Our teaching laboratory runs a project course in which student teams wire and program their own mobile robots.
We need a small round mobile robot base on wheels that carries our teaching electronics.

1. Quantity and cost: six a year. Aim for 250 euro each, tooling included, beyond the items we supply.
2. Size: it turns on the spot within a 300 mm circle, stands no higher than 190 mm, and weighs at most 2.5 kg without student circuits.
3. It carries these items, which we supply:
   - an FPGA board, 104 × 156 mm, holes on 96 × 148 mm, 7 to 17 V, 3 W, with push buttons along one edge;
   - two solderless breadboards, 165 × 55 × 8.5 mm, holes on 157 × 40 mm;
   - a forward-looking camera module, 57 mm square, holes 49 mm apart, 1.5 W;
   - a 16 × 2 display, 80 × 36 mm, holes on 75 × 31 mm;
   - a serial radio.
4. Payload: 0.2 kg of student circuits, fed with 5 V.
5. Access: students see the wiring, and reach breadboards and push buttons without dismantling anything. Whatever they touch on top takes a sideways push of 10 N.
6. Motion: at least 0.12 m/s. Each wheel's travel is measured in steps of 4 mm or less.
7. Floors: indoors, with ramps of 1 in 12 and cable covers 5 mm high. A stop from full speed in 0.1 s, with the payload on, must not tip it over.
8. Supply: it runs for 1.5 hours at an average of 9 W on our 7.2 V, 1.7 Ah nickel-cadmium packs (46 × 23 mm, 130 to 137 mm long, 300 g). Packs charge without being taken out. It also runs from our 7.5 V, 5 A bench adaptor (plug 5.5 × 2.5 mm).
9. Stopping: one hand control, reached from above, cuts the power to all loads.

# The design

**Energy decides the pack count**

The brief asks for 9 W × 1.5 h = 13.5 Wh. One pack holds 7.2 V × 1.7 Ah = 12.2 Wh, so one is too small. Two give 24.5 Wh and let me split the supply: one feeds the FPGA board and camera, the other the drives and breadboards, so a stalling motor can't pull down the processor. Each pack may give 1.7 Ah / 1.5 h = 1.13 A on average.

Two packs weigh 600 g, the heaviest item on board. They hang side by side under the deck. On top of it they would sit 29 mm higher and raise the centre of mass by about 9 mm (0.6 / 1.9 × 29).

**Two driven wheels that rise through the deck**

Turning on the spot rules out car steering. Two independently driven wheels on an axle through the deck's centre do it, with a castor behind.

A deck above 60 mm wheels would have its top above 66 mm. Instead the wheels stand in closed openings, 60 × 27 mm, and the deck's top lies at 47 mm. The deck is 254 mm across, which leaves at least 13.6 mm of material between opening and rim.

The track follows from the row of parts along the axle. The packs end 46.2 mm from the centre line, the motors start at 48.3 mm, and the tyre's middle comes at 97 mm.

**Drives for 250 euro**

A gearmotor with encoder, driver board and outboard bearing would take much of the cost aim. A standard hobby servo, converted for endless rotation, has motor, gears and driver in one case and needs three wires.

With the payload the robot weighs 2.1 kg, or 20.6 N. A 1 in 12 ramp needs 20.6 / 12 = 1.7 N, which is 0.026 N m at each wheel. The servo gives 0.10 N m steadily and 0.30 N m at stall. At 48 rpm the robot travels π × 0.06 × 0.8 = 0.15 m/s.

The servo's plain bush is the only wheel bearing. The hub is therefore recessed over the servo's horn, so that the tyre's middle lies 10.4 mm outside the collar. With 10.3 N on the wheel, the moment at the collar's face is 0.11 N m.

Travel is read by a reflex sensor on each bracket, 1 mm from a white disc with 32 windows on the black hub. That gives 64 steps a turn, or 188.5 / 64 = 2.9 mm each.

**Keeping the tail down and the nose up**

The packs sit 16 mm behind the axle. They can't go much further back, because the swinging castor passes just over 1 mm behind them in plan. The heat sink stands over the castor and helps. I estimate the centre of mass at 14 mm behind the axle and 56 mm up, to be checked on the first robot. The tail then lifts at 9.81 × 14 / 56 = 2.5 m/s², or about 1.8 m/s² with the payload on the bridge, midway along the walls. A stop in 0.1 s is 1.5 m/s².

Down a ramp the margin shrinks by 0.8 m/s², and circuits plugged in at the walls' front ends shrink it too, so the nose can dip. A second castor in front would hold it, but could lift the drive wheels on uneven floors. A fixed acetal skid, 8 mm clear of the floor and 76 mm ahead of the axle, touches only when needed. A 1 in 12 ramp rises about 6.3 mm at that distance.

**Breadboards as walls**

Laid flat, the two breadboards cover 165 × 110 mm and hide the whole FPGA board. Stood on edge, 88 mm apart and facing outward, they leave most of it in view from above. Their lower edges lie 50 mm above the deck, which leaves 28 mm for a finger over the push buttons.

Four bent steel rods, 4 mm thick, carry the walls. A bridge across the top ties them together and holds the display. It ends 69 mm short of the walls' front ends, so the camera's wires can arch down between them.

**One clear sheet**

Deck, bridge, camera upright and castor shim are clear cast acrylic, so the wiring shows. Aluminium would hide it. All are 6 mm thick, because the bridge takes M3 threads in its edges: 6 mm leaves 1.5 mm beside the thread, 4 mm would leave 0.5 mm.

**Power, heat and wires**

A linear regulator makes a quiet 5 V for servos and student circuits. At 3 A it loses (7.2 − 5) × 3 = 6.6 W. On a 4.5 K/W sink that is 30 K above the room.

A centre-off, two-pole toggle chooses packs or adaptor, and its middle position cuts both supplies. Its lever stands upright at the left rear. The charging leads reach the packs through their fuses in any position.

A power board under the left rear of the deck holds fuses, the 9 V converter for FPGA board and camera, and the sockets. Sockets with different jobs take different plugs. In the model this board and the sensor boards are bare, their parts still to be placed. The main loom crosses behind the FPGA board, tied to the deck, and no cable crosses a turning joint.

**Making six a year**

A single 1,000 euro mould would add 167 euro to each of the first six robots, so nothing is tooled. Acrylic and encoder discs are laser cut. Servo brackets are sawn from stock angle and milled, and the camera's angle is sawn and drilled. Hubs and skid are turned. Straps, rear panel and sink bracket are 2 mm aluminium, laser cut and folded, with holes kept off the bends or drilled afterwards. Castor, tyres, servos, sink, switch and fasteners are bought.

**Assembly and service**

Servos and sensor boards go on their brackets, and these under the deck. Castor, skid, the camera's upright with its angle, FPGA board, sink and rear panel follow. Walls, bridge and posts are built as one frame and lowered on. Then come the power board and wiring.

Each wheel rises into its opening 3.4 mm outboard and is pushed onto the spline. The opening leaves 3.5 mm beside the tyre, which sets its width. One screw through the hub's bore holds the wheel. The packs follow, and four nuts release them from below.

**Check against the brief**

1. Cost: not costed. Hobby servos, one acrylic sheet and untooled processes serve it. A priced parts list is due before release.
2. Size and mass: met. The trailing castor sweeps a 265 mm circle, the height is 164 mm, and the mass is estimated at 1.9 kg.
3. Supplied items: met, all on their own holes or plugs. Each breadboard's three lower holes are drilled out to 4.5 mm.
4. Payload: met, 2 N × 14 mm / 3 mm³ = 9 N/mm² even in one post. 5 V: missed with a pack near empty. The regulator needs up to 1.5 V of headroom, so the 5 V sags at full load once the pack falls below 6.5 V. A step-down converter must replace the regulator, of a type that still holds 5 V from an empty pack's 6 V; its ripple may disturb student circuits and is to be measured at 3 A. Its type has to be worked out, and how it bolts to a sink drilled for the regulator. The sink has to stay, because its weight holds the tail down.
5. View and reach: met. The 10 N push is to be tested. Two posts alone hold it at the walls' top, with 10 × 101 / 2 / 3 = 168 N/mm² in their threads, half of C45's yield. At the camera's top edge it would pull about 10 × 77 / 3 / 2 = 128 N on each of two screws in the upright's edge, and acrylic may split there. So an aluminium angle, 20 × 20 × 2 mm and 40 mm long, stands in front of the upright, with two M3 bolts through the upright and two through the deck. They sit at least 8 mm from the edge about which the push tips them, and take at most 10 × 77 / 8 / 2 = 48 N each, with washers on the acrylic. The angle itself sees 770 / (33 × 2² / 6) = 35 N/mm² beside its holes, far below its yield. The rear panel's foot, pushed at the selector's tip, sees 730 / (22 × 2² / 6) = 50 N/mm², a third of its yield. The bridge's edge screws see about 10 × 94 / 2 / 3 / 2 = 78 N each, and need angles too if the test splits the acrylic.
6. Speed: met by calculation, 0.15 m/s on the level and about 0.14 m/s up the ramp. Travel steps: met, 2.9 mm.
7. Ramps: met for clearance and torque. Cable covers: cleared by 3 mm, but the climb needs 0.17 N m a wheel and a friction of about 0.66, to be tested, with softer tyres if these slip. Hard stop: met on the level with the payload midway along the walls, by the estimated centre of mass; down a ramp, or with the payload at the front, the skid catches the nose.
8. Running time: met at 9 W, with 4.5 / 5 = 0.9 A of 1.13 A from the drive pack, if the 9 V converter reaches 4.5 / (7.2 × 1.13) = 55%. Both breadboards at their 0.5 A limits shorten it. Charging in place and adaptor: met, at most 4.1 A of its 5 A. Packs 130 to 137 mm long: met by 7 mm of slot in the front strap.
9. Hand control: met by the toggle's middle position.

Still open: the wheels hang on the servos' bushes, which need outboard bearings unless the maker allows 10.3 N there, and the castor carries only about 2.2 N, to be raised by ballast if the first robot shows less.

A third: with a fresh pack at 8.4 V and a lasting 3 A, the sink would reach about 71 °C in a 25 °C room. That can burn a student's fingers. The converter of point 4, at 90% efficiency, would lose 15 / 0.9 − 15 = 1.7 W and warm the same sink by about 8 K, to be measured.

The converter isn't in the model that follows, and holds up its release.

design.py (build123d, millimetres) builds the pieces and their assembly, and ends with product, the parts list, where each made piece names the folder of its shop programs. Its other words: bodies: what moves as one, the first standing still; joins: how the copies of a body hold; joints: a tree, each at 0 in the pose drawn; holds_by: the pair that keeps a setting, or hand, or load; rolls: how it runs on the floor; cables: drawn only; order: each copy with the way it comes from, and how far; show: about six seconds of the product at work; along: threaded on before the wire is fixed; in_place: wound, tied or threaded where it sits; yearly: how many are made in a year; spec: the ratings, loads, sizes and flows of such a product; drives: what moves each axis; tools: tool points with their payload. Part 1 of 3:

FILE: design.py
"""RoboAl4: a round acrylic teaching robot with two servo-driven wheels, an FPGA board and a tracking camera."""

import math

from build123d import *

# x runs along the axle toward the robot's left, the camera looks along -y, the floor is z = 0.

# Fasteners
PITCH = {2: 0.4, 2.5: 0.45, 3: 0.5, 4: 0.7, 12: 1}
CLEAR = {2: 2.2, 2.5: 2.9, 3: 3.4, 4: 4.5}
PAN_HEAD = {2: (4, 1.6), 2.5: (5, 2.1), 3: (5.6, 2.4), 4: (8, 3.1)}  # ISO 7045: across, high
NUT = {2.5: (5, 2), 3: (5.5, 2.4), 4: (7, 3.2), 12: (14, 2.5)}  # ISO 4032, and the M12 x 1 panel nut: across flats, high
THIN_NUT_H = 2  # ISO 4035 M4
LOCK_NUT_H = {2.5: 2.75, 3: 4, 4: 5}  # ISO 10511
WASHER = {2.5: (2.7, 6, 0.5), 3: (3.2, 7, 0.5), 4: (4.3, 9, 0.8)}  # ISO 7089: bore, outside, thick
WASHER_3, WASHER_4, WAVE = WASHER[3][2], WASHER[4][2], 0.5  # DIN 137 wave washers are drawn pressed flat
CONICAL = 0.6  # so are DIN 6796 conical washers
LOW_HEAD = 0.5  # of the M2 screws that face the tyres
GRID = 2.54  # pitch of breadboards and pin headers
PCB = 1.6
STANDOFF_L, STANDOFF_AF = 12, 5.5

# Deck
ACRYLIC = 6
DECK_D = 254
DECK_TOP = 47
DECK_UNDER = DECK_TOP - ACRYLIC
OPENING_W, OPENING_L, OPENING_R = 27, 60, 5
SIDE_WAY_X, SIDE_WAY_Y, SIDE_WAY_D = 56, -29, 8  # ways for the servo and encoder leads
SIDE_WAY_L = 12  # they run on under the main board, so that the leads' plugs pass
PANEL_WAY_X, PANEL_WAY_Y, PANEL_WAY_L, PANEL_WAY_W, PANEL_WAY_R = 35, 90.5, 24, 11, 3  # way down to the power board; its widest plug is 17.3 x 5.7

# Wheels
TRACK = 194
WHEEL_D, WHEEL_W = 60, 20
AXLE_Z = WHEEL_D / 2
TREAD_GROOVES, TREAD_STEP, TREAD_GROOVE_R = 6, 16, 0.5  # step in degrees round the crown
TYRE_STRETCH = 1.6  # on the seat's diameter; grips about 1 N m
HUB_D, HUB_W = 34, 18
HUB_SEAT_D, HUB_SEAT_W = 29, 13  # groove for the tyre
HUB_DISH_D, HUB_WEB, HUB_BORE, HUB_CHAMFER = 23, 5, 7, 0.4
DISC_D, DISC_BORE, DISC_T = 33, 22, 0.3
DISC_WINDOWS, DISC_TRACK_R, DISC_TRACK_W = 32, 13.75, 3  # 64 increments a turn

# Standard hobby servo, with heights counted along its output from the underside of its ears
SERVO_X = 75
SERVO_L, SERVO_W, SERVO_UP, SERVO_DOWN = 40.4, 20, 10, 26.7
SERVO_OFFSET = 10.1  # from the output to the case's middle
SERVO_LEAD_UP = 4  # the lead's grommet above the case's bottom
EAR_L, EAR_T, EAR_HOLES, EAR_HOLE_D = 54.5, 2.5, (49.5, 10), 4.4
COLLAR_D, COLLAR_TOP = 13, 11.6
SPLINE_D, SPLINE_TEETH, SPLINE_TOP, SPLINE_FOOT = 5.9, 25, 15.4, 12.1  # 25-tooth servo spline
HORN_D, HORN_T, HORN_BOSS_D, HORN_TOP, HORN_HOLES_R = 21, 2, 8.4, 16.6, 7.5
HUB_PILOT_D = HORN_D + 0.1
HUB_PILOT_DEPTH = SERVO_X + HORN_TOP - (TRACK - HUB_W) / 2

# Servo bracket
ANGLE_LEG, ANGLE_FOOT, ANGLE_T = 30, 15, 3  # stock aluminium angle
BRACKET_L = 63
BRACKET_BOLT_X, BRACKET_BOLT_PITCH = 66, 53
WINDOW_L, WINDOW_R = 41.6, 2.5
WINDOW_DEPTH = DECK_UNDER - AXLE_Z + SERVO_W / 2 + 0.75

# Reflector board
REFLECTOR_L, REFLECTOR_H, REFLECTOR_T, REFLECTOR_Z, REFLECTOR_SHIFT = 35, 10, 1, 14.5, 3
REFLECTOR_SPACER = 9  # sets the sensor 1 mm from the disc
REFLECTOR_SOCKET_X, REFLECTOR_SOCKET_PITCH, REFLECTOR_SOCKET_AXIS = 17, 1.25, 2.2  # JST GH, three ways, on the board's back
SENSOR_Y = AXLE_Z - DISC_TRACK_R - REFLECTOR_Z

# Breadboard walls, posts and bridge
WALL_L, WALL_H, WALL_T = 165, 55, 8.5
WALL_X, WALL_Y = 44, -9  # inner face, middle
WALL_FACE = WALL_X + WALL_T
WALL_Z = DECK_TOP + 50 + WALL_H / 2
WALL_HOLE_Y, WALL_HOLE_Z = 78.5, 20  # mounting holes from the middle
WALL_COLUMNS, WALL_CONTACT, WALL_CHANNEL = 64, 1.1, 3
WALL_RAILS = (8.5 * GRID, 9.5 * GRID)
WALL_SPOT_D, WALL_SPOT_DEPTH = 6.2, 1.5
POST_D, POST_X, POST_BEND_R, POST_CHAMFER = 4, 66.5, 6, 0.4
POST_FOOT_Z, POST_ARM_Z, POST_TIP_X = DECK_UNDER - 7, WALL_Z - WALL_HOLE_Z, WALL_X - 4  # the tip ends at a thin nut, 3.5 from the vision board
POST_FOOT_THREAD, POST_ARM_THREAD = 22, 18
POST_FRONT, POST_REAR = WALL_Y - WALL_HOLE_Y, WALL_Y + WALL_HOLE_Y
BRIDGE_L, BRIDGE_Z = 96, WALL_Z + WALL_HOLE_Z
BRIDGE_Y = WALL_Y + (WALL_L - BRIDGE_L) / 2
BRIDGE_TOP = BRIDGE_Z + ACRYLIC / 2
BRIDGE_SCREW_YS = (WALL_Y, POST_REAR)
EDGE_THREAD, EDGE_DRILL = 11.5, 13.5  # M3 in the edges of the acrylic
RIBBON_NOTCH_L, RIBBON_NOTCH_W = 21, 6  # the ribbon's lower plug passes

# Character display, 16 x 2
LCD_X, LCD_Y, LCD_SPACER = -2, 49.5, 2
LCD_Z = BRIDGE_TOP + LCD_SPACER + PCB
LCD_L, LCD_W, LCD_HOLES = 80, 36, (75, 31)
BEZEL_L, BEZEL_W, BEZEL_H, BEZEL_X = 70, 24, 4.8, -3.5
VIEW_L, VIEW_W = 64, 16
LCD_PLUG_X, LCD_PLUG = 35.5, (6, 23, 13)  # 14-way ribbon plug

# Main board; its parts are (x, y, wide, long, high) about its middle
MAIN_W, MAIN_L, MAIN_Y, MAIN_HOLES = 104, 156, -8, (96, 148)
MAIN_UNDER = DECK_TOP + STANDOFF_L
MAIN_TOP = MAIN_UNDER + PCB
MAIN_CHIPS = [(-21, 71, 20, 11, 1.5), (-23, 36, 16, 21, 4), (-22.5, -63.5, 16, 16, 1.2), (-22.5, -44, 16, 16, 1.2), (-48, -38, 4, 9, 2), (-19, 14, 5, 8, 2), (-19, 2, 6, 10, 2)]
MAIN_LEADS = {0: (2, 8), 2: (12, 2), 3: (12, 2), 4: (2, 7), 5: (2, 4), 6: (2, 7)}  # chip: its leads along x and along y
LEAD_L, LEAD_W, LEAD_H = 0.9, 0.5, 0.6
MAIN_HIDDEN_CHIPS = [(8, 14, 21, 21, 2), (30, -66, 22, 10, 1.2), (10, 44, 14, 14, 1.5), (26, 36, 10, 8, 2)]  # FPGA, SDRAM, Ethernet, serial driver
MAIN_PASSIVES = [(-36.5, 43, 8, 5.75), (-29.5, -8, 5, 4), (-47, -56, 5, 4.5), (-46, -20, 3, 3.5), (-35, 71, 3, 3.5), (-11, -54, 8, 4.5), (-32, -73, 2, 2)]  # rows of chip parts: x, y, count, step
BUTTON_X, BUTTON_Y, BUTTON_STEP, BUTTON_H = -44.5, 43, 11.5, 8
HEADERS = [(-38, -30, 7), (-38, -61, 10), (40, -22, 7), (35, 20, 7)]  # x, y, pins a row
HEADER_KEYS = {2: (0, 1), 3: (0, 3)}  # header: column and row of its clipped pin, whose way in the plug is stopped
HEADER_BASE, HEADER_H, HEADER_PIN = 2.5, 8.5, 0.64
COIL_AT, CLOCK_SOCKET_AT, OSCILLATOR_AT = (-30, 56.5), (-37, 12.5), (-42, -4.5)
ETHERNET_AT, CARD_AT, INLET_AT = (22, 68), (28, -46), (-5, 72)
INLET_BOX, INLET_AXIS, BARREL_D, BARREL_PIN, BARREL_L = (9, 12, 11), 6.5, 5.5, 2.1, 9  # 5.5 x 2.1 DC inlet
INLET_PLUG_D, INLET_PLUG_L, INLET_TAIL_D, INLET_TAIL_L, INLET_TAIL_Z = 9, 12, 7, 14, 8  # its angled plug
HEADER_PLUG_H = 14  # crimp housing
SERIAL_YS = (54, 12)
DSUB_FLANGE, DSUB_SHELL, DSUB_REACH = (31, 12.5), (16.4, 8), 6  # DE-9
STRIP_XS, STRIP_Y, STRIP_PINS, STRIP_H = (-4, 9), -45, 20, 11
STRIP_TOP = MAIN_TOP + STRIP_H

# Radio, on the rear serial port
RADIO_X, RADIO_Y = MAIN_W / 2 + 1 + DSUB_REACH, MAIN_Y + SERIAL_YS[0]
RADIO_L, RADIO_W, RADIO_HOLE_X, RADIO_HOLE_Y = 36, 24, 32, 8

# Camera, which stands to the left of the centre line
CAMERA_X, CAMERA_Y = 8, -87.5  # back of the upright
UPRIGHT_W, UPRIGHT_H, UPRIGHT_SCREW_PITCH, UPRIGHT_SCREW_Z = 58, 54, 30, 8
CAMERA_ANGLE_LEG, CAMERA_ANGLE_T, CAMERA_ANGLE_L, CAMERA_ANGLE_BOLT = 20, 2, 40, 12  # stock aluminium angle before the upright; its deck bolts lie 12 ahead of the upright's face
NOTCH_W, NOTCH_Z, NOTCH_R = 40, 22, 1.5
CAMERA_SCREW_PITCH, CAMERA_SCREW_Z = 49, 49  # heights count from the deck
VISION_W, VISION_Z = 57, 48.5
VISION_HEADERS = [(-5, 71.5, 6, 3), (22, 71.5, 5, 3), (20, 56, 6, 1), (-13.5, 55.5, 2, 6), (-24, 58, 2, 5), (-24.5, 72.5, 1, 2)]  # x, z, columns, rows
VISION_PARTS = [(12, 71.5, 4.5, 3, 1, 1), (-1.5, 54.5, 1.4, 2, 2, 1), (18, 63, 1.6, 0.9, 6, 3), (5, 74.5, 1.6, 0.9, 2, 1)]  # on its front: x, z, wide, high, columns, rows
VISION_PART_STEP, VISION_PART_H = (3.2, 2.2), 0.8
JOINT = (0.75, 0.3, 0.9)  # a solder joint: radius at its foot and its tip, high
SENSOR_W, SENSOR_H, SENSOR_Z, SENSOR_AHEAD = 40, 28, 37, 10.5
SENSOR_HOLE_D, SENSOR_HOLE_IN = 2.2, 2.5  # unused, in its upper corners
SENSOR_PLUG_Z, SENSOR_PLUG_PINS = SENSOR_Z - SENSOR_H / 2 + 3, 15
LENS_Z, LENS_D, LENS_AHEAD, LENS_BARREL_D, LENS_THREAD_D = 40.5, 15, 32.5, 14, 12  # M12 x 0.5 board lens

# Packs of six sub-C cells, straps and pads
PACK_W, PACK_H, PACK_L, PACK_X = 46, 23, 132, 23.2
PACK_Y = 16  # as far back as the castor's swing allows, which keeps the weight on the castor
STRAP_T, STRAP_W, STRAP_R, STRAP_INSIDE, STRAP_L = 2, 12, 2, 94, 122
STRAP_BOLT_X, FRONT_STUD_Y, REAR_STUD_Y = 55, -52.5, 56.5
STRAP_HOLE = 4.5
EAR_REACH, EAR_END = 14, 21  # the front strap lies behind its studs, and reaches them with two ears
SLOT_W, SLOT_SHORTER, SLOT_LONGER = 4, 2, 5  # slots in the ears: the front stops are set against packs 130 to 137 long
FRONT_STRAP_Y = FRONT_STUD_Y + EAR_REACH
STOP_H, STOP_PLAY = 11, 0.2  # tabs that stop the packs' ends
REAR_STOP, FRONT_STOP = PACK_Y + PACK_L / 2 + STOP_PLAY - REAR_STUD_Y, FRONT_STRAP_Y - PACK_Y + PACK_L / 2 + STOP_PLAY
PAD_L, PAD_T, PAD_SQUEEZE = 80, 5, 1.6
STRAP_TOP = DECK_UNDER - WASHER_3 - NUT[3][1]  # the straps hang on fixed studs, and come off from below
STRAP_DEPTH = PACK_H + PAD_T - PAD_SQUEEZE - (DECK_UNDER - STRAP_TOP)

# Swivel castor and skid
CASTOR_Y, CASTOR_TRAIL, CASTOR_D, CASTOR_W = 108, 12, 25, 13
CASTOR_PLATE, CASTOR_HOLES, CASTOR_T, CASTOR_PIN = (38, 32), (30, 24), 1.2, 4
CASTOR_TOP = DECK_UNDER - ACRYLIC
CASTOR_DROP = CASTOR_TOP - CASTOR_D / 2
SHIM = (40, 34)
SKID_Y, SKID_D, SKID_L, SKID_RIM, SKID_NOSE_R, SKID_TIP_R = -76, 18, 33, 25, 7, 6  # clears the floor by 8: a ramp of 1 in 10, or a 6 mm sill
SKID_THREAD, SKID_DRILL, SKID_CHAMFER = 11, 14, 0.5

# Rear panel with selector and adaptor socket, to the left of the way to the Ethernet jack; heights count from the deck
PANEL_X, PANEL_Y, PANEL_W, PANEL_H, PANEL_T, PANEL_R, PANEL_CORNER = 53, 97, 42, 45, 2, 2, 2
PANEL_FOOT, PANEL_FOOT_W, PANEL_RELIEF, PANEL_SHELF = 15, 29, 6, 22.5  # a foot to the rear, a shelf to the front
PANEL_BOLT_XS, PANEL_BOLT_Y, PANEL_PLAY = (-15, 3), 10, 0.2
SELECTOR_X, SELECTOR_Y, JACK_X, JACK_Z = 8, -12.5, -12, 14  # the lever stands on the shelf, in reach from above
SELECTOR_D, SELECTOR_CASE, SELECTOR_BUSH, SELECTOR_PIVOT, SELECTOR_TILT = 12, (29, 19, 20), 12, 7.8, 13  # M12 toggle switch
SELECTOR_BALL, SELECTOR_LEVER, SELECTOR_TIP, SELECTOR_KEYWAY = 8.6, 17.5, 6, (0.9, 1.9)
SELECTOR_TAGS, SELECTOR_TAG = (9.5, 10.5), (0.8, 6.3, 8)
JACK_D, JACK_FLATS, JACK_L, JACK_FLANGE = 12, 11, 14, (13.8, 2)  # 5.5 x 2.5 DC socket, which the common 2.1 plugs don't enter
JACK_MOUTH, JACK_PIN, JACK_DEEP, JACK_TAG, JACK_TAG_PITCH = 6.3, 2.45, 10, (2.2, 0.4, 4.5), 4

# Regulator and heat sink, fins upright, on a bracket that shares the castor's left bolts; heights count from the deck
# 3 A from 7.2 V lose 6.6 W: in a room of 25 C the sink reaches 55 C and the junction 81 C.
SINK_X, SINK_Y, SINK_Z = 7, 90.5, 50.5  # middle of its back
SINK_W, SINK_H, SINK_DEPTH, SINK_T = 65, 45, 30, 4
SINK_CHANNEL, SINK_FINS, SINK_FIN_T = 28, 3, 2  # fins on each side of the can
STAND_FRONT, STAND_REAR, STAND_FOOT, STAND_NOTCH = -11.5, 34.5, 14, 14  # the bracket, from the sink's middle; the loom passes its notch
STAND_H = SINK_Z + SINK_H / 2
TO3_HOLES, TO3_PINS, TO3_PIN_X, TO3_FLANGE_T, TO3_PIN_L = 30.2, 10.9, -1.8, 1.6, 11  # TO-3 can
INSULATOR_T, INSULATED_HOLE = 0.3, 4.5
BUSH_D, BUSH_L, BUSH_FLANGE = 4.2, 5.5, (8, 1.2)
TAG_RING, TAG_T, TAG_BEND, TAG_TAIL, TAG_W, TAG_EYE = 5.5, 0.3, 4.5, 7.5, 3, 1.4  # M3 solder tag

# Power board, parts downward; its places count leftward and rearward from its inner front corner
POWER_X, POWER_Y = 50, 43
POWER_CORNERS = [(0, 22), (0, 71.5), (10, 67), (27, 55.5), (45, 38), (59, 17), (59, 0), (13, 0), (13, 20), (11, 22)]  # inside the deck's rim, round the rear strap
POWER_FACE = DECK_UNDER - STANDOFF_L - PCB
POWER_HOLES = [(17.5, 4.5), (54.5, 4.5), (PANEL_X + PANEL_BOLT_XS[1] - POWER_X, PANEL_Y + PANEL_BOLT_Y - POWER_Y)]
SOCKET_PITCH = {"XH": 2.5, "PH": 2}  # JST
POWER_SOCKETS = {  # series, middle, direction of the row and nets; only sockets that do the same job take the same plug
    "logic pack": ("XH", (5.5, 27.75), (0, 1), ["PACK_A", "GND"]),
    "drive pack": ("XH", (5.5, 36.75), (0, 1), ["PACK_B", "GND"]),
    "regulator": ("XH", (41, 32), (-1, 0), ["GND", "+5V", "DRIVE"]),
    "charge": ("XH", (24.3, 31), (0, 1), ["GND", "FUSED_A", "FUSED_B", "GND"]),
    "adaptor": ("XH", (5.5, 50.5), (0, 1), ["DC_IN", "DC_IN", None, "GND", "GND"]),
    "selector": ("XH", (31.5, 33.5), (0, 1), ["LOGIC", "FUSED_A", "FUSED_B", "DRIVE", "ADAPTOR", "ADAPTOR"]),
    "right rail": ("PH", (38.7, 3.3), (1, 0), ["RAIL_R", "GND"]),
    "left rail": ("PH", (46.2, 3.3), (1, 0), ["RAIL_L", "GND"]),
    "right servo": ("PH", (41, 13.5), (1, 0), ["GND", "+5V", "PULSE_R"]),
    "left servo": ("PH", (51, 13.5), (1, 0), ["GND", "+5V", "PULSE_L"]),
    "logic": ("PH", (28.3, 3.3), (1, 0), ["+9V", "GND", "GND", "PULSE_R", "PULSE_L"])}

# Harness
PLUG = (13.5, 9, 26)  # Tamiya pack plug
PLUG_PLUS, PLUG_MINUS = -3.1, 3.1  # its square way and its round one
TWIST_D, TWIST_TIP_D, TWIST_L = 7, 4, 14
TIE_W, TIE_T, TIE_HEAD, TIE_Z = 2.5, 1, (3.6, 4.7, 4.7), 58.5
TIE_REACH, TIE_TURN, BUNDLE_R, BUNDLE_REACH = 3.8, 105, 6.5, 11.5
LOOM_Y, LOOM_W, LOOM_ABOVE, LOOM_BELOW = 81, 14, 7, 4  # a tie through the deck holds the loom on top, and keeps the right pack's lead off the castor

UP = (Align.CENTER, Align.CENTER, Align.MIN)
DOWN = (Align.CENTER, Align.CENTER, Align.MAX)
SIDES = (-1, 1)  # right, left


def grid(wide, long, x=0, y=0):
    """Four places on a rectangle about x, y."""
    return [(x + i * wide / 2, y + j * long / 2) for i in SIDES for j in SIDES]


POST_AT = grid(2 * POST_X, 2 * WALL_HOLE_Y, y=WALL_Y)
BRACKET_BOLT_AT = grid(2 * BRACKET_BOLT_X, BRACKET_BOLT_PITCH, y=SERVO_OFFSET)
MAIN_AT = grid(*MAIN_HOLES, y=MAIN_Y)
RADIO_AT = [(RADIO_X + RADIO_HOLE_X, RADIO_Y + s * RADIO_HOLE_Y) for s in SIDES]
STRAP_AT = [(s * STRAP_BOLT_X, y) for s in SIDES for y in (FRONT_STUD_Y, REAR_STUD_Y)]
CASTOR_AT = grid(*CASTOR_HOLES, y=CASTOR_Y)
UPRIGHT_AT = [(CAMERA_X + s * UPRIGHT_SCREW_PITCH / 2, CAMERA_Y - ACRYLIC - CAMERA_ANGLE_BOLT) for s in SIDES]
PANEL_AT = [(PANEL_X + x, PANEL_Y + PANEL_BOLT_Y) for x in PANEL_BOLT_XS]
POWER_AT = [(POWER_X + u, POWER_Y + v) for u, v in POWER_HOLES]
LOOM_AT = [(0, LOOM_Y + s * (LOOM_W + TIE_T) / 2) for s in SIDES]
LCD_AT = grid(*LCD_HOLES, LCD_X, LCD_Y)
DECK_HOLES = {4: [*POST_AT, *BRACKET_BOLT_AT, (0, SKID_Y)], 3: [*MAIN_AT, *RADIO_AT, *STRAP_AT, *CASTOR_AT, *UPRIGHT_AT, PANEL_AT[0], *POWER_AT, *LOOM_AT]}
BRACKET_EAR_AT = grid(*EAR_HOLES, y=DECK_UNDER - AXLE_Z)  # along the bracket, below the deck
BRACKET_BOARD_AT = [(k * 2 * SERVO_OFFSET, DECK_UNDER - REFLECTOR_Z) for k in (-1, 0, 1)]  # three, so that one bracket serves either side
BRACKET_FOOT_AT = [(SERVO_X - BRACKET_BOLT_X, s * BRACKET_BOLT_PITCH / 2) for s in SIDES]
HORN_AT = [(HORN_HOLES_R, 0), (0, HORN_HOLES_R), (-HORN_HOLES_R, 0), (0, -HORN_HOLES_R)]
TO3_AT = [(s * TO3_HOLES / 2, 0) for s in SIDES]
TO3_GROUND, TO3_INPUT = (TO3_PIN_X, TO3_PINS / 2), (TO3_PIN_X, -TO3_PINS / 2)  # pins 1 and 2, seen from the can's side
TO3_PIN_AT = [TO3_GROUND, TO3_INPUT]
STAND_HOLES = [(y, SINK_Z + x) for x, y in TO3_AT + TO3_PIN_AT]  # rearward, upward
STAND_FOOT_AT = [(x - SINK_X, y - SINK_Y) for x, y in CASTOR_AT[2:]]


# Pieces that the laboratory makes

def deck_outline():
    with BuildSketch() as outline:
        Circle(DECK_D / 2)
        with GridLocations(TRACK, 0, 2, 1):
            RectangleRounded(OPENING_W, OPENING_L, OPENING_R, mode=Mode.SUBTRACT)
        with Locations(*[(s * (SIDE_WAY_X - (SIDE_WAY_L - SIDE_WAY_D) / 2), SIDE_WAY_Y) for s in SIDES]):
            SlotOverall(SIDE_WAY_L, SIDE_WAY_D, mode=Mode.SUBTRACT)
        with Locations((PANEL_WAY_X, PANEL_WAY_Y)):
            RectangleRounded(PANEL_WAY_L, PANEL_WAY_W, PANEL_WAY_R, mode=Mode.SUBTRACT)
    return outline.sketch


def make_deck():
    with BuildPart() as deck:
        extrude(deck_outline(), ACRYLIC)
        for size, places in DECK_HOLES.items():
            with Locations(*places):
                Hole(CLEAR[size] / 2)
    return deck.part


def tapped_edge(mouths):
    """Blind M3 threads in the edge of the part that is being built; each mouth's z points out of it."""
    with Locations(*mouths):
        Hole(1.5, EDGE_THREAD)
        Hole((3 - PITCH[3]) / 2, EDGE_DRILL)


def bridge_outline():
    with BuildSketch() as outline:
        Rectangle(2 * WALL_X, BRIDGE_L)
        with Locations((WALL_X, LCD_Y - BRIDGE_Y)):
            RectangleRounded(2 * RIBBON_NOTCH_W, RIBBON_NOTCH_L, NOTCH_R, mode=Mode.SUBTRACT)
    return outline.sketch


BRIDGE_MOUTHS = [Plane((s * WALL_X, y - BRIDGE_Y, ACRYLIC / 2), z_dir=(s, 0, 0)) for s in SIDES for y in BRIDGE_SCREW_YS]
BRIDGE_LCD_AT = [(x, y - BRIDGE_Y) for x, y in LCD_AT]


def make_bridge():
    with BuildPart() as bridge:
        extrude(bridge_outline(), ACRYLIC)
        with Locations(*BRIDGE_LCD_AT):
            Hole(1)  # M2
        tapped_edge(BRIDGE_MOUTHS)
    return bridge.part


def upright_outline():
    with BuildSketch() as outline:
        Rectangle(UPRIGHT_W, UPRIGHT_H, align=(Align.CENTER, Align.MIN))
        with Locations((0, NOTCH_Z)):
            RectangleRounded(NOTCH_W, UPRIGHT_H, NOTCH_R, align=(Align.CENTER, Align.MIN), mode=Mode.SUBTRACT)
        fillet(outline.vertices().group_by(Axis.Y)[-1], NOTCH_R)
    return outline.sketch


UPRIGHT_SCREW_AT = [(s * UPRIGHT_SCREW_PITCH / 2, UPRIGHT_SCREW_Z) for s in SIDES]
CAMERA_SCREW_AT = [(s * CAMERA_SCREW_PITCH / 2, CAMERA_SCREW_Z) for s in SIDES]


def make_camera_upright():
    with BuildPart() as upright:
        extrude(upright_outline(), ACRYLIC)
        with Locations(*CAMERA_SCREW_AT):
            Hole(CLEAR[2.5] / 2)
        with Locations(*UPRIGHT_SCREW_AT):
            Hole(CLEAR[3] / 2)
    return upright.part


def make_camera_angle():
    """The upright bears on z = 0 and the deck on y = 0; z points forward."""
    with BuildPart() as angle:
        with BuildSketch(Plane.YZ):
            Rectangle(CAMERA_ANGLE_LEG, CAMERA_ANGLE_T, align=Align.MIN)
            Rectangle(CAMERA_ANGLE_T, CAMERA_ANGLE_LEG, align=Align.MIN)
        extrude(amount=CAMERA_ANGLE_L / 2, both=True)
        with Locations(*UPRIGHT_SCREW_AT):
            Hole(CLEAR[3] / 2)
        with Locations(Plane.XZ):
            with Locations(*[(s * UPRIGHT_SCREW_PITCH / 2, CAMERA_ANGLE_BOLT) for s in SIDES]):
                Hole(CLEAR[3] / 2)
    return angle.part


POST_RISE, POST_REACH = POST_ARM_Z - POST_FOOT_Z, POST_X - POST_TIP_X


def make_wall_post():
    with BuildPart() as post:
        with BuildLine(Plane.XZ):
            FilletPolyline((0, 0), (0, POST_RISE), (POST_REACH, POST_RISE), radius=POST_BEND_R)
        with BuildSketch():
            Circle(POST_D / 2)
        sweep()
        chamfer(post.faces().filter_by(GeomType.PLANE).edges(), POST_CHAMFER)
    return post.part


def make_servo_bracket():
    """The outer corner of the angle lies along y; the servo's ears bear on x = 0 and the deck on z = 0."""
    with BuildPart() as bracket:
        with BuildSketch(Plane.XZ):
            Rectangle(ANGLE_T, ANGLE_LEG, align=Align.MIN)
            Rectangle(ANGLE_FOOT, ANGLE_T, align=Align.MIN)
        extrude(amount=BRACKET_L / 2, both=True)
        with BuildSketch(Plane.YZ):
            RectangleRounded(WINDOW_L, 2 * WINDOW_DEPTH, WINDOW_R)
        extrude(amount=ANGLE_FOOT, mode=Mode.SUBTRACT)
        with Locations(Plane.YZ):
            with Locations(*BRACKET_EAR_AT):
                Hole(1.5)  # M3
            with Locations(*BRACKET_BOARD_AT):
                Hole(1)  # M2
        with Locations(*BRACKET_FOOT_AT):
            Hole(CLEAR[4] / 2)
    return bracket.part


def make_wheel_hub():
    """The inner face lies on z = 0."""
    with BuildPart() as hub:
        Cylinder(HUB_D / 2, HUB_W, align=UP)
        Cylinder(HUB_PILOT_D / 2, HUB_PILOT_DEPTH, align=UP, mode=Mode.SUBTRACT)
        with Locations((0, 0, HUB_PILOT_DEPTH + HUB_WEB)):
            Cylinder(HUB_DISH_D / 2, HUB_W, align=UP, mode=Mode.SUBTRACT)
        chamfer(hub.edges().group_by(Axis.Z)[0] + hub.edges().group_by(Axis.Z)[-1], HUB_CHAMFER)
        with BuildSketch(Plane.XZ):
            with Locations((HUB_SEAT_D / 2, HUB_W / 2)):
                Rectangle(HUB_D / 2, HUB_SEAT_W, align=(Align.MIN, Align.CENTER))
        revolve(axis=Axis.Z, mode=Mode.SUBTRACT)
        Hole(HUB_BORE / 2)
        with Locations(*HORN_AT):
            Hole(1)  # M2
    return hub.part


def disc_outline():
    with BuildSketch() as outline:
        Circle(DISC_D / 2)
        Circle(DISC_BORE / 2, mode=Mode.SUBTRACT)
        with PolarLocations(DISC_TRACK_R, DISC_WINDOWS):
            Rectangle(DISC_TRACK_W, math.pi * DISC_TRACK_R / DISC_WINDOWS, mode=Mode.SUBTRACT)
    return outline.sketch


def make_encoder_disc():
    """White film; the black hub shows through its windows."""
    with BuildPart() as disc:
        extrude(disc_outline(), DISC_T)
    return disc.part


REFLECTOR_CORNERS = [(REFLECTOR_SHIFT + i * REFLECTOR_L / 2, j * REFLECTOR_H / 2) for i, j in ((-1, -1), (1, -1), (1, 1), (-1, 1))]
REFLECTOR_AT = [(s * SERVO_OFFSET, 0) for s in SIDES]


def make_reflector_board():
    with BuildPart() as board:
        with BuildSketch():
            Polygon(*REFLECTOR_CORNERS, align=None)
            with Locations(*REFLECTOR_AT):
                Circle(CLEAR[2] / 2, mode=Mode.SUBTRACT)
        extrude(amount=REFLECTOR_T)
    return board.part


def make_power_board():
    with BuildPart() as board:
        with BuildSketch():
            Polygon(*[(u, -v) for u, v in POWER_CORNERS], align=None)
            with Locations(*[(u, -v) for u, v in POWER_HOLES]):
                Circle(1.6, mode=Mode.SUBTRACT)  # M3
        extrude(amount=PCB)
    return board.part


def shim_outline():
    with BuildSketch() as outline:
        RectangleRounded(*SHIM, 4)
    return outline.sketch


def make_castor_shim():
    with BuildPart() as shim:
        extrude(shim_outline(), ACRYLIC)
        with Locations(*grid(*CASTOR_HOLES)):
            Hole(CLEAR[3] / 2)
    return shim.part


def make_skid():
    """The face that bears on the deck lies on z = 0, and the nose points up."""
    with BuildPart() as skid:
        Cylinder(SKID_D / 2, SKID_RIM, align=UP)
        chamfer(skid.edges().filter_by(GeomType.CIRCLE), SKID_CHAMFER)
        with BuildSketch(Plane.XZ) as nose:
            with Locations((0, SKID_RIM)):
                Rectangle(SKID_NOSE_R, SKID_L - SKID_RIM, align=Align.MIN)
            fillet(nose.vertices().sort_by_distance((SKID_D, SKID_L, 0))[0], SKID_TIP_R)
        revolve(axis=Axis.Z)
        Cylinder(2, SKID_THREAD, align=UP, mode=Mode.SUBTRACT)  # M4
        Cylinder((4 - PITCH[4]) / 2, SKID_DRILL, align=UP, mode=Mode.SUBTRACT)
    return skid.part


def hat_section(stop):
    """A strap with a stop for each pack; its feet bear on the studs' nuts at z = 0."""
    leg, floor, foot, tab = (STRAP_INSIDE + STRAP_T) / 2, -STRAP_DEPTH - STRAP_T / 2, -STRAP_T / 2, stop + STRAP_T / 2
    with BuildPart() as hat:
        with BuildSketch(Plane.XZ):
            with BuildLine():
                FilletPolyline((-STRAP_L / 2, foot), (-leg, foot), (-leg, floor), (leg, floor), (leg, foot), (STRAP_L / 2, foot), radius=STRAP_R + STRAP_T / 2)
            trace(line_width=STRAP_T)
        extrude(amount=STRAP_W / 2, both=True)
        with BuildSketch(*[Plane.YZ.offset(s * PACK_X) for s in SIDES]):
            with BuildLine():
                FilletPolyline((0, floor), (tab, floor), (tab, STOP_H - STRAP_DEPTH), radius=STRAP_R + STRAP_T / 2)
            trace(line_width=STRAP_T)
        extrude(amount=STRAP_W / 2, both=True)
        fillet(hat.edges().filter_by(Axis.Y).filter_by(lambda e: e.center().Y > stop).group_by(Axis.Z)[-1], PANEL_CORNER)
    return hat.part


def make_battery_strap():
    """The rear strap, whose fixed stops keep the packs off the castor."""
    with BuildPart() as strap:
        add(hat_section(REAR_STOP))
        fillet(strap.edges().filter_by(Axis.Z).filter_by(lambda e: abs(e.center().X) > STRAP_BOLT_X + 3), PANEL_CORNER)
        with GridLocations(2 * STRAP_BOLT_X, 0, 2, 1):
            Hole(STRAP_HOLE / 2)
    return strap.part


EAR_W = (STRAP_L - STRAP_INSIDE) / 2 - STRAP_T - STRAP_R  # the flat of a foot
SLOT_Y, SLOT_L = EAR_REACH + (SLOT_SHORTER - SLOT_LONGER) / 2, SLOT_SHORTER + SLOT_LONGER + SLOT_W


def make_front_strap():
    with BuildPart() as strap:
        add(hat_section(FRONT_STOP))
        with BuildSketch():
            with GridLocations(STRAP_L - EAR_W, 0, 2, 1):
                Rectangle(EAR_W, EAR_END, align=(Align.CENTER, Align.MIN))
        extrude(amount=-STRAP_T)
        fillet(strap.edges().filter_by(Axis.Z).filter_by(lambda e: abs(e.center().X) > STRAP_BOLT_X + 3 or e.center().Y > EAR_END - 1), PANEL_CORNER)
        with BuildSketch():
            with Locations(*[(s * STRAP_BOLT_X, SLOT_Y) for s in SIDES]):
                SlotOverall(SLOT_L, SLOT_W, rotation=90)
        extrude(amount=-STRAP_T, mode=Mode.SUBTRACT)
    return strap.part


def pad_outline():
    with BuildSketch() as outline:
        RectangleRounded(PAD_L, STRAP_W, 1)
    return outline.sketch


def make_battery_pad():
    with BuildPart() as pad:
        extrude(pad_outline(), PAD_T)
    return pad.part


def selector_hole():
    """Its key lies in the bush's keyway, so that the switch can't turn."""
    deep, wide = SELECTOR_KEYWAY
    with BuildSketch() as hole:
        Circle((SELECTOR_D + PANEL_PLAY) / 2)
        with Locations((SELECTOR_D / 2 - deep + PANEL_PLAY / 2, 0)):
            Rectangle(2 * deep, wide - PANEL_PLAY, align=(Align.MIN, Align.CENTER), mode=Mode.SUBTRACT)
    return hole.sketch


def jack_neck(play=0):
    with BuildSketch() as neck:
        Circle((JACK_D + play) / 2)
        Rectangle(2 * JACK_D, JACK_FLATS + play, mode=Mode.INTERSECT)
    return neck.sketch


def make_rear_panel():
    """The foot stands on z = 0 and points rearward from the panel's front at y = 0."""
    web, shelf = PANEL_T / 2, PANEL_H - PANEL_T / 2
    with BuildPart() as panel:
        with BuildSketch(Plane.YZ):
            with BuildLine():
                FilletPolyline((-PANEL_SHELF, shelf), (web, shelf), (web, web), (PANEL_FOOT, web), radius=PANEL_R + PANEL_T / 2)
            trace(line_width=PANEL_T)
        extrude(amount=PANEL_W / 2, both=True)
        with Locations((PANEL_FOOT_W - PANEL_W / 2, 0)):
            Box(PANEL_W, PANEL_FOOT, PANEL_RELIEF, align=Align.MIN, mode=Mode.SUBTRACT)  # keeps the foot inside the deck's rim
        ends = panel.edges().filter_by(Axis.Z).group_by(Axis.Y)
        fillet(ends[0] + ends[-1] + [panel.edges().filter_by(Axis.Y).group_by(Axis.X)[-1].sort_by(Axis.Z)[0]], PANEL_CORNER)
        extrude(Pos(SELECTOR_X, SELECTOR_Y, PANEL_H) * selector_hole(), -PANEL_T, mode=Mode.SUBTRACT)
        extrude(Plane.XZ * Pos(JACK_X, JACK_Z) * jack_neck(PANEL_PLAY), -PANEL_T, mode=Mode.SUBTRACT)
        with Locations(*[(x, PANEL_BOLT_Y) for x in PANEL_BOLT_XS]):
            Hole(CLEAR[3] / 2)
    return panel.part


def make_sink_bracket():
    """The sink bears on x = 0, with its middle at y = 0; the foot stands on z = 0."""
    web = PANEL_T / 2
    with BuildPart() as bracket:
        with BuildSketch(Plane.XZ.offset(-STAND_REAR)):
            with BuildLine():
                FilletPolyline((web, STAND_H), (web, web), (STAND_FOOT, web), radius=PANEL_R + PANEL_T / 2)
            trace(line_width=PANEL_T)
        extrude(amount=STAND_REAR - STAND_FRONT)
        Box(STAND_FOOT, -STAND_FRONT, STAND_NOTCH, align=(Align.MIN, Align.MAX, Align.MIN), mode=Mode.SUBTRACT)
        fillet(bracket.edges().filter_by(Axis.X).filter_by(lambda e: e.center().Z > STAND_NOTCH - 1) + bracket.edges().filter_by(Axis.Z).group_by(Axis.X)[-1], PANEL_CORNER)
        with Locations(Plane.YZ):
            with Locations(*STAND_HOLES):
                Hole(INSULATED_HOLE / 2)
        with Locations(*STAND_FOOT_AT):
            Hole(CLEAR[3] / 2)
    return bracket.part


# Bought: drives and castor

def make_servo_case():
    with BuildPart() as case:
        with BuildSketch(Plane.XY.offset(-SERVO_DOWN)):
            with Locations((-SERVO_OFFSET, 0)):
                RectangleRounded(SERVO_L, SERVO_W, 1)
        extrude(amount=SERVO_DOWN + SERVO_UP)
        with BuildSketch(Plane.XY.offset(-4), Plane.XY.offset(6 - SERVO_DOWN)):  # seams between cover, body and bottom plate
            with Locations((-SERVO_OFFSET, 0)):
                Rectangle(SERVO_L + 1, SERVO_W + 1)
                RectangleRounded(SERVO_L - 0.5, SERVO_W - 0.5, 1, mode=Mode.SUBTRACT)
        extrude(amount=0.3, mode=Mode.SUBTRACT)
        with BuildSketch():
            with Locations((-SERVO_OFFSET, 0)):
                RectangleRounded(EAR_L, SERVO_W, 1.6)
                with Locations(*grid(*EAR_HOLES)):
                    Circle(EAR_HOLE_D / 2, mode=Mode.SUBTRACT)
        extrude(amount=EAR_T)
        with BuildSketch(Plane.XY.offset(SERVO_UP)):
            Circle(COLLAR_D / 2)
            with Locations((-8, 0)):
                Circle(5)  # cover of the third gear
        extrude(amount=COLLAR_TOP - SERVO_UP)
        with Locations((0, 0, COLLAR_TOP)):
            Hole(SPLINE_D / 2 + 0.05, 8)  # plain bush
        with Locations((SERVO_L / 2 - SERVO_OFFSET, 0, SERVO_LEAD_UP - SERVO_DOWN)):
            Box(2, 6, 3)  # grommet
    return case.part


def spline(play=0):
    root, tip = SPLINE_D / 2 - 0.3 + play, SPLINE_D / 2 + play
    with BuildSketch() as teeth:
        Polygon(*[Vector(tip if k % 2 else root, 0).rotate(Axis.Z, 180 * k / SPLINE_TEETH) for k in range(2 * SPLINE_TEETH)], align=None)
    return teeth.sketch


def make_servo_output():
    with BuildPart() as output:
        with Locations((0, 0, SPLINE_FOOT)):
            Cylinder(SPLINE_D / 2, SPLINE_FOOT - COLLAR_TOP + 7.9, align=DOWN)
        extrude(Pos(0, 0, SPLINE_FOOT) * spline(), SPLINE_TOP - SPLINE_FOOT)
        with Locations((0, 0, SPLINE_TOP)):
            Hole(1.5, 6)  # M3
    return output.part


def make_servo_horn():
    with BuildPart() as horn:
        with Locations((0, 0, HORN_TOP)):
            Cylinder(HORN_D / 2, HORN_T, align=DOWN)
            chamfer(horn.edges().group_by(Axis.Z)[-1], HUB_CHAMFER)
            Cylinder(HORN_BOSS_D / 2, HORN_TOP - SPLINE_FOOT, align=DOWN)
        extrude(Pos(0, 0, SPLINE_FOOT) * spline(0.02), SPLINE_TOP - SPLINE_FOOT, mode=Mode.SUBTRACT)
        Hole(1.6)
        with Locations(*HORN_AT):
            Hole(CLEAR[2] / 2)
    return horn.part


def make_tyre():
    crown = (WHEEL_D - WHEEL_W) / 2
    with BuildPart() as tyre:
        with BuildSketch(Plane.XZ):
            with Locations((crown, 0)):
                Circle(WHEEL_W / 2)
                with PolarLocations(WHEEL_W / 2, TREAD_GROOVES, -TREAD_STEP * (TREAD_GROOVES - 1) / 2, TREAD_STEP * TREAD_GROOVES):
                    Circle(TREAD_GROOVE_R, mode=Mode.SUBTRACT)
            Rectangle(HUB_SEAT_D - TYRE_STRETCH, WHEEL_W, mode=Mode.SUBTRACT)
            with GridLocations(0, HUB_SEAT_W + WHEEL_W, 1, 2):
                Rectangle(HUB_D, WHEEL_W, mode=Mode.SUBTRACT)  # room for the hub's flanges
        revolve(axis=Axis.Z)
    return tyre.part


def make_castor_plate():
    with BuildPart() as plate:
        with BuildSketch():
            RectangleRounded(*CASTOR_PLATE, 4)
            with Locations(*grid(*CASTOR_HOLES)):
                Circle(CLEAR[3] / 2, mode=Mode.SUBTRACT)
        extrude(amount=-CASTOR_T)
        Cylinder(10, 4.3, align=DOWN)  # ball race
        Cylinder(CASTOR_PIN / 2, 6, align=DOWN)
        with Locations((0, 0, -5.7)):
            Cylinder(CASTOR_PIN, 1.2, align=DOWN)  # head of the king pin
    return plate.part


def make_castor_fork():
    crown, inside = -4.4, CASTOR_W + 1
    with BuildPart() as fork:
        with BuildSketch(Plane.YZ):
            Polygon((-8, crown), (CASTOR_TRAIL - 3.5, -CASTOR_DROP - 2), (CASTOR_TRAIL + 4, -CASTOR_DROP), (9, crown), align=None)
            with Locations((CASTOR_TRAIL, -CASTOR_DROP)):
                Circle(4.2)
        extrude(amount=inside / 2 + CASTOR_T, both=True)
        with Locations((0, 0, crown - CASTOR_T)):
            Box(inside, 2 * CASTOR_D, CASTOR_TOP, align=DOWN, mode=Mode.SUBTRACT)
        with Locations((0, 0, crown)):
            Cylinder(11, CASTOR_T, align=DOWN)
            Hole(CASTOR_PIN / 2 + 0.05, CASTOR_T)
        with Locations(Plane.YZ * Pos(CASTOR_TRAIL, -CASTOR_DROP)):
            Cylinder(CASTOR_PIN / 2, inside + 2 * CASTOR_T + 1.5)  # riveted axle
    return fork.part


def make_castor_wheel():
    with BuildPart() as wheel:
        Cylinder(CASTOR_D / 2, CASTOR_W)
        fillet(wheel.edges().filter_by(GeomType.CIRCLE), 3)
        Cylinder(CASTOR_PIN, CASTOR_W + 0.6)
        Hole(CASTOR_PIN / 2 + 0.1)
    return wheel.part


# Bought: breadboards and electronics

def contact_face(spot):
    """Half of a breadboard's face: five rows of terminals, two supply rails and three mounting holes."""
    terminals = [((i - (WALL_COLUMNS - 1) / 2) * GRID, (1.5 + j) * GRID) for i in range(WALL_COLUMNS) for j in range(5)]
    rails = [(s * (1.5 + i) * GRID, y) for i in range(29) if i % 6 < 5 for s in SIDES for y in WALL_RAILS]
    rim = Pos(0, (WALL_H + WALL_CHANNEL) / 4) * Wire.make_rect(WALL_L, (WALL_H - WALL_CHANNEL) / 2)
    contacts = [Pos(x, y) * Wire.make_rect(WALL_CONTACT, WALL_CONTACT) for x, y in terminals + rails]
    spots = [Pos(k * WALL_HOLE_Y, WALL_HOLE_Z) * Wire.make_circle(spot / 2) for k in (-1, 0, 1)]
    return Face(rim, contacts + spots)


def make_breadboard():
    """The back lies on z = 0; the three lower mounting holes are drilled out for M4."""
    floor = WALL_T - WALL_SPOT_DEPTH
    with BuildPart() as board:
        Box(WALL_L, WALL_H, floor, align=UP)
        with Locations((0, 0, floor)):
            Box(WALL_L, WALL_CHANNEL, 1, align=DOWN, mode=Mode.SUBTRACT)
        for y, size in ((WALL_HOLE_Z, 3), (-WALL_HOLE_Z, 4)):
            with Locations(*[(k * WALL_HOLE_Y, y) for k in (-1, 0, 1)]):
                Hole(CLEAR[size] / 2)
        with Locations(*[(s * WALL_HOLE_Y, WALL_HOLE_Z) for s in SIDES]):
            Box(WALL_SPOT_D, WALL_SPOT_D, 0.4, align=UP, mode=Mode.SUBTRACT)  # windows in the backing
        extrude([Pos(0, 0, floor) * Rot(0, 0, turn) * contact_face(spot) for turn, spot in ((0, WALL_SPOT_D), (180, CLEAR[4]))], WALL_SPOT_DEPTH, dir=(0, 0, 1), clean=False)
    return board.part


def make_main_board():
    """The face that carries the parts lies on z = 0, as on all bought boards."""
    with BuildPart() as board:
        Box(MAIN_W, MAIN_L, PCB, align=DOWN)
        with Locations(*grid(*MAIN_HOLES)):
            Hole(1.6)
    return board.part


BUTTON_AT = [(BUTTON_X, BUTTON_Y + (k - 1.5) * BUTTON_STEP) for k in range(4)]

INLET_MOUTH = Plane((INLET_AT[0], INLET_AT[1] + INLET_BOX[1] / 2, INLET_AXIS), (-1, 0, 0), (0, 1, 0)).location


def header_ways(header):
    """The places of a header's pins about its middle, without the clipped one."""
    rows = HEADERS[header][2]
    return [((column - 0.5) * GRID, (row - (rows - 1) / 2) * GRID) for column in (0, 1) for row in range(rows) if (column, row) != HEADER_KEYS.get(header)]


def make_main_board_chips():
    with BuildPart() as chips:
        for x, y, wide, long, high in MAIN_CHIPS + MAIN_HIDDEN_CHIPS:
            with Locations((x, y)):
                Box(wide, long, high, align=UP)
        with Locations(*BUTTON_AT):
            Box(6, 6, 3.5, align=UP)
            Cone(2, 1.6, BUTTON_H, align=UP)
        for x, y, pins in HEADERS:
            with Locations((x, y)):
                Box(2 * GRID, pins * GRID, HEADER_BASE, align=UP)
                with GridLocations(GRID, GRID, 2, pins):
                    Box(HEADER_PIN, HEADER_PIN, HEADER_BASE, align=UP, mode=Mode.SUBTRACT)
        with Locations(INLET_AT):
            Box(*INLET_BOX, align=UP)
        with Locations(INLET_MOUTH):
            Hole(BARREL_D / 2, BARREL_L + 0.5)
    return chips.part


def make_main_board_pins():
    with BuildPart() as contacts:
        for header, (x, y, _) in enumerate(HEADERS):
            with Locations((x, y)):
                with Locations(*header_ways(header)):
                    Box(HEADER_PIN, HEADER_PIN, HEADER_H, align=UP)
        with Locations(INLET_MOUTH * Pos(0, 0, -BARREL_L - 0.5)):
            Cylinder(BARREL_PIN / 2, BARREL_L - 1, align=UP)
        with Locations(CLOCK_SOCKET_AT):  # SMA
            Box(6.4, 6.4, 1.6, align=UP)
            Cylinder(3, 9, align=UP)
            with Locations((0, 0, 9)):
                Hole(2.1, 2)
    return contacts.part


def make_main_board_shells():
    with BuildPart() as shells:
        for x, y, count, step in MAIN_PASSIVES:
            with Locations((x, y)):
                with GridLocations(0, step, 1, count):
                    Box(2, 1.25, 0.9, align=UP)
        for chip, (along_x, along_y) in MAIN_LEADS.items():
            x, y, wide, long, _ = MAIN_CHIPS[chip]
            (step_x, lead_x), (step_y, lead_y) = [(size + LEAD_L, LEAD_L) if count == 2 else (GRID / 2, LEAD_W) for size, count in ((wide, along_x), (long, along_y))]
            with Locations((x, y)):
                with GridLocations(step_x, step_y, along_x, along_y):
                    Box(lead_x, lead_y, LEAD_H, align=UP)
        with Locations(COIL_AT):
            Cylinder(4, 2, align=UP)
            Cylinder(2.5, 3.2, align=UP)
        with Locations(CARD_AT):
            Box(26, 22, 4, align=UP)
        with Locations(ETHERNET_AT):
            Box(16, 20, 13.5, align=UP)
            with Locations((0, 4, 2)):
                Box(11.7, 14, 8, align=UP, mode=Mode.SUBTRACT)
        for y in SERIAL_YS:
            with Locations(Plane((MAIN_W / 2, y, DSUB_FLANGE[1] / 2), (0, 1, 0), (1, 0, 0))):
                Box(DSUB_SHELL[0] + 4, DSUB_FLANGE[1], 11, align=DOWN)
                Box(*DSUB_FLANGE, 1, align=UP)
                Box(*DSUB_SHELL, 1 + DSUB_REACH, align=UP)
    return shells.part


def make_main_board_oscillator():
    with BuildPart() as oscillator:
        with Locations(OSCILLATOR_AT):
            Box(13, 13, 9, align=UP)
        fillet(oscillator.edges().filter_by(Axis.Z), 1)
    return oscillator.part


def make_socket_strip():
    with BuildPart() as strip:
        Box(2 * GRID, STRIP_PINS * GRID, STRIP_H, align=UP)
        with Locations((0, 0, STRIP_H)):
            with GridLocations(GRID, GRID, 2, STRIP_PINS):
                Box(1, 1, 3, align=DOWN, mode=Mode.SUBTRACT)
    return strip.part


def crimp_housing(header):
    """Each wire goes down to its pin; the stopped way lets it seat on this header only, and one way round."""
    with BuildPart() as housing:
        Box(2 * GRID, HEADERS[header][2] * GRID, HEADER_PLUG_H, align=UP)
        with Locations(*header_ways(header)):
            Box(HEADER_PIN, HEADER_PIN, HEADER_PLUG_H, align=UP, mode=Mode.SUBTRACT)
            with Locations((0, 0, HEADER_H - HEADER_BASE)):
                Box(1.8, 1.8, HEADER_PLUG_H, align=UP, mode=Mode.SUBTRACT)
    return housing.part


def make_header_plug():
    return crimp_housing(2)


def make_ribbon_plug():
    return crimp_housing(3)


def make_inlet_plug():
    """The shoulder seats at z = 0, and the wires enter along x."""
    with BuildPart() as plug:
        Cylinder(INLET_PLUG_D / 2, INLET_PLUG_L, align=UP)
        fillet(plug.edges().group_by(Axis.Z)[-1], 0.4)
        Cylinder(BARREL_D / 2, BARREL_L, align=DOWN)
        Cylinder(BARREL_PIN / 2, BARREL_L, align=DOWN, mode=Mode.SUBTRACT)
        with Locations(Plane.YZ * Pos(0, INLET_TAIL_Z)):
            Cylinder(INLET_TAIL_D / 2, INLET_TAIL_L, align=UP)
            with Locations((0, 0, INLET_TAIL_L)):
                Hole(INLET_TAIL_D / 2 - 1, 3)
    return plug.part


def make_radio_board():
    with BuildPart() as board:
        with Locations((1 + (RADIO_L - 1) / 2, 0)):
            Box(RADIO_L - 1, RADIO_W, PCB, align=DOWN)
        with Locations(*[(RADIO_HOLE_X, s * RADIO_HOLE_Y) for s in SIDES]):
            Hole(1.6)
    return board.part

def make_radio_module():
    """The adapter's nine-pin plug and the radio's shield."""
    with BuildPart() as module:
        with Locations(Plane((0, 0, DSUB_FLANGE[1] / 2), (0, 1, 0), (1, 0, 0))):
            Box(*DSUB_FLANGE, 1, align=UP)
            Box(DSUB_SHELL[0] + 4, DSUB_FLANGE[1], 11, align=UP)
            Box(DSUB_SHELL[0] + 1.4, DSUB_SHELL[1] + 1.4, DSUB_REACH - 0.5, align=DOWN)
            Box(DSUB_SHELL[0] + 0.4, DSUB_SHELL[1] + 0.4, DSUB_REACH, align=DOWN, mode=Mode.SUBTRACT)
        with Locations((20, 0)):
            Box(14, 18, 3, align=UP)
    return module.part


def make_display_board():
    with BuildPart() as board:
        Box(LCD_L, LCD_W, PCB, align=DOWN)
        with Locations(*grid(*LCD_HOLES)):
            Hole(1.25)
    return board.part


def make_display_bezel():
    with BuildPart() as bezel:
        with Locations((BEZEL_X, 0)):
            Box(BEZEL_L, BEZEL_W, BEZEL_H, align=UP)
            chamfer(bezel.edges().group_by(Axis.Z)[-1], 0.4)
            Box(VIEW_L, VIEW_W, BEZEL_H, align=UP, mode=Mode.SUBTRACT)
    return bezel.part


def make_display_glass():
    with BuildPart() as glass:
        with Locations((BEZEL_X, 0)):
            Box(VIEW_L, VIEW_W, BEZEL_H - 0.6, align=UP)
    return glass.part


def make_display_plug():
    with BuildPart() as plug:
        with Locations((LCD_PLUG_X, 0)):
            Box(*LCD_PLUG, align=UP)
            with Locations((LCD_PLUG[0] / 2, 0, LCD_PLUG[2] - 3)):
                Box(2, RIBBON_NOTCH_L - 2, 1.4, mode=Mode.SUBTRACT)  # mouth of the ribbon
    return plug.part


def make_vision_board():
    """The camera's pieces share the upright's origin: y is up from the deck, and z points forward."""
    with BuildPart() as board:
        with Locations((0, VISION_Z)):
            Box(VISION_W, VISION_W, PCB, align=DOWN)
        with Locations(*CAMERA_SCREW_AT):
            Hole(CLEAR[2.5] / 2)
    return board.part


def make_vision_chips():
    with BuildPart() as chips:
        for x, z, columns, rows in VISION_HEADERS:
            with Locations((x, z, -PCB)):
                Box(columns * GRID, rows * GRID, HEADER_BASE, align=DOWN)
        with Locations((0, 54, -PCB)):
            Box(11, 11, 1.6, align=DOWN)  # processor
        with Locations((6, 36, -PCB)):
            Box(18, 9, 2.4, align=DOWN)  # frame buffer
        with Locations((0, SENSOR_PLUG_Z)):
            Box(SENSOR_PLUG_PINS * GRID, 2 * GRID, SENSOR_AHEAD, align=UP)  # connector to the sensor board
    return chips.part


def make_vision_pins():
    with BuildPart() as pins:
        for x, z, columns, rows in VISION_HEADERS:
            places = [place.position + (x, z) for place in GridLocations(GRID, GRID, columns, rows).local_locations]
            with Locations(*[p - (0, 0, PCB + HEADER_BASE) for p in places]):
                Box(HEADER_PIN, HEADER_PIN, HEADER_H - HEADER_BASE, align=DOWN)
            with Locations(*[p for p in places if p.Y > UPRIGHT_H + 1 or abs(p.X) < NOTCH_W / 2 - 1]):
                Cone(*JOINT, align=UP)  # clipped flush behind the upright
        with Locations((0, SENSOR_PLUG_Z, SENSOR_AHEAD + PCB)):
            with GridLocations(GRID, GRID, SENSOR_PLUG_PINS, 2):
                Cone(*JOINT, align=UP)
        for x, z, wide, high, columns, rows in VISION_PARTS:
            with Locations((x, z)):
                with GridLocations(*VISION_PART_STEP, columns, rows):
                    Box(wide, high, VISION_PART_H, align=UP)
    return pins.part


def make_sensor_board():
    with BuildPart() as board:
        with Locations((0, SENSOR_Z, SENSOR_AHEAD)):
            Box(SENSOR_W, SENSOR_H, PCB, align=UP)
        with Locations(*[(s * (SENSOR_W / 2 - SENSOR_HOLE_IN), SENSOR_Z + SENSOR_H / 2 - SENSOR_HOLE_IN) for s in SIDES]):
            Hole(SENSOR_HOLE_D / 2)
    return board.part


def make_lens():
    face = SENSOR_AHEAD + PCB
    with BuildPart() as lens:
        with BuildSketch(Plane.XY.offset(face)):
            with Locations((0, LENS_Z)):
                RectangleRounded(17, 17, 1)
                SlotOverall(25, 5)
        extrude(amount=4.5)
        with Locations((0, LENS_Z, face)):
            Cylinder(LENS_BARREL_D / 2, 13, align=UP)
            Cylinder(LENS_THREAD_D / 2, LENS_AHEAD - face, align=UP)
        with Locations((0, LENS_Z, LENS_AHEAD)):
            Cylinder(LENS_D / 2, 6, align=DOWN)
            chamfer(lens.edges().group_by(Axis.Z)[-1], 0.5)
            Cone(3, LENS_THREAD_D / 2 - 0.5, 1.5, align=DOWN, mode=Mode.SUBTRACT)
    return lens.part


# Bought: supply

def make_battery_pack():
    with BuildPart() as pack:
        with BuildSketch(Plane.XZ):
            SlotOverall(PACK_W, PACK_H)
        extrude(amount=PACK_L / 2, both=True)
        fillet(pack.faces().filter_by(Axis.Y).edges(), 2)
    return pack.part


def make_selector_switch():
    """The case seats under the shelf at z = 0; the lever swings along x."""
    with BuildPart() as switch:
        Box(*SELECTOR_CASE, align=DOWN)
        chamfer(switch.edges().group_by(Axis.Z)[0], 1)
        Cylinder(SELECTOR_D / 2, SELECTOR_BUSH, align=UP)
        chamfer(switch.edges().group_by(Axis.Z)[-1], 0.6)
        with Locations((SELECTOR_D / 2, 0)):
            Box(2 * SELECTOR_KEYWAY[0], SELECTOR_KEYWAY[1], SELECTOR_BUSH, align=UP, mode=Mode.SUBTRACT)
        with Locations((0, 0, SELECTOR_BUSH)):
            Hole(SELECTOR_BALL / 2 + 0.05, SELECTOR_BUSH - SELECTOR_PIVOT + SELECTOR_BALL / 2 + 0.05)
        with Locations((0, 0, -SELECTOR_CASE[2])):
            with GridLocations(*SELECTOR_TAGS, 3, 2):
                Box(*SELECTOR_TAG, align=DOWN)
    return switch.part


def make_selector_lever():
    with BuildPart() as lever:
        with Locations((0, 0, SELECTOR_PIVOT)):
            Sphere(SELECTOR_BALL / 2)
            Cone(SELECTOR_TIP / 3, SELECTOR_TIP / 2, SELECTOR_BUSH - SELECTOR_PIVOT + SELECTOR_LEVER, align=UP)
        fillet(lever.edges().group_by(Axis.Z)[-1], 0.4 * SELECTOR_TIP)
    return lever.part


def make_adaptor_socket():
    """The flange seats at z = 0; the middle tag is the pin's, plus, and the lower one the sleeve's."""
    across, high = JACK_FLANGE
    with BuildPart() as socket:
        Cylinder(across / 2, high, align=UP)
        chamfer(socket.edges().group_by(Axis.Z)[-1], 0.5)
        extrude(jack_neck(), -JACK_L)
        with Locations((0, 0, high)):
            Hole(JACK_MOUTH / 2, JACK_DEEP)
        with Locations((0, 0, high - JACK_DEEP)):
            Cylinder(JACK_PIN / 2, JACK_DEEP - 1, align=UP)
        with Locations((0, 0, -JACK_L)):
            with GridLocations(0, JACK_TAG_PITCH, 1, 3):
                Box(*JACK_TAG, align=DOWN)
    return socket.part


def to3_flange():
    with BuildSketch() as flange:
        Circle(12.7)
        for s in SIDES:
            Polygon((s * 7.5, -s * 10.2), (s * 17.6, -s * 3.4), (s * 17.6, s * 3.4), (s * 7.5, s * 10.2), align=None)
        with Locations(*TO3_AT):
            Circle(4.3)
    return flange.sketch


def make_regulator():
    """The can is the output; its two pins are the input and the ground."""
    with BuildPart() as regulator:
        extrude(to3_flange(), TO3_FLANGE_T)
        Cylinder(10, 8, align=UP)
        fillet(regulator.edges().group_by(Axis.Z)[-1], 1.5)
        with Locations(*TO3_AT):
            Hole(2)
        with Locations(*TO3_PIN_AT):
            Cylinder(0.5, TO3_PIN_L, align=DOWN)
    return regulator.part


def make_insulating_kit():
    with BuildPart() as pad:
        extrude(to3_flange(), INSULATOR_T)
        with Locations(*TO3_AT, *TO3_PIN_AT):
            Hole(1.6)
    return pad.part
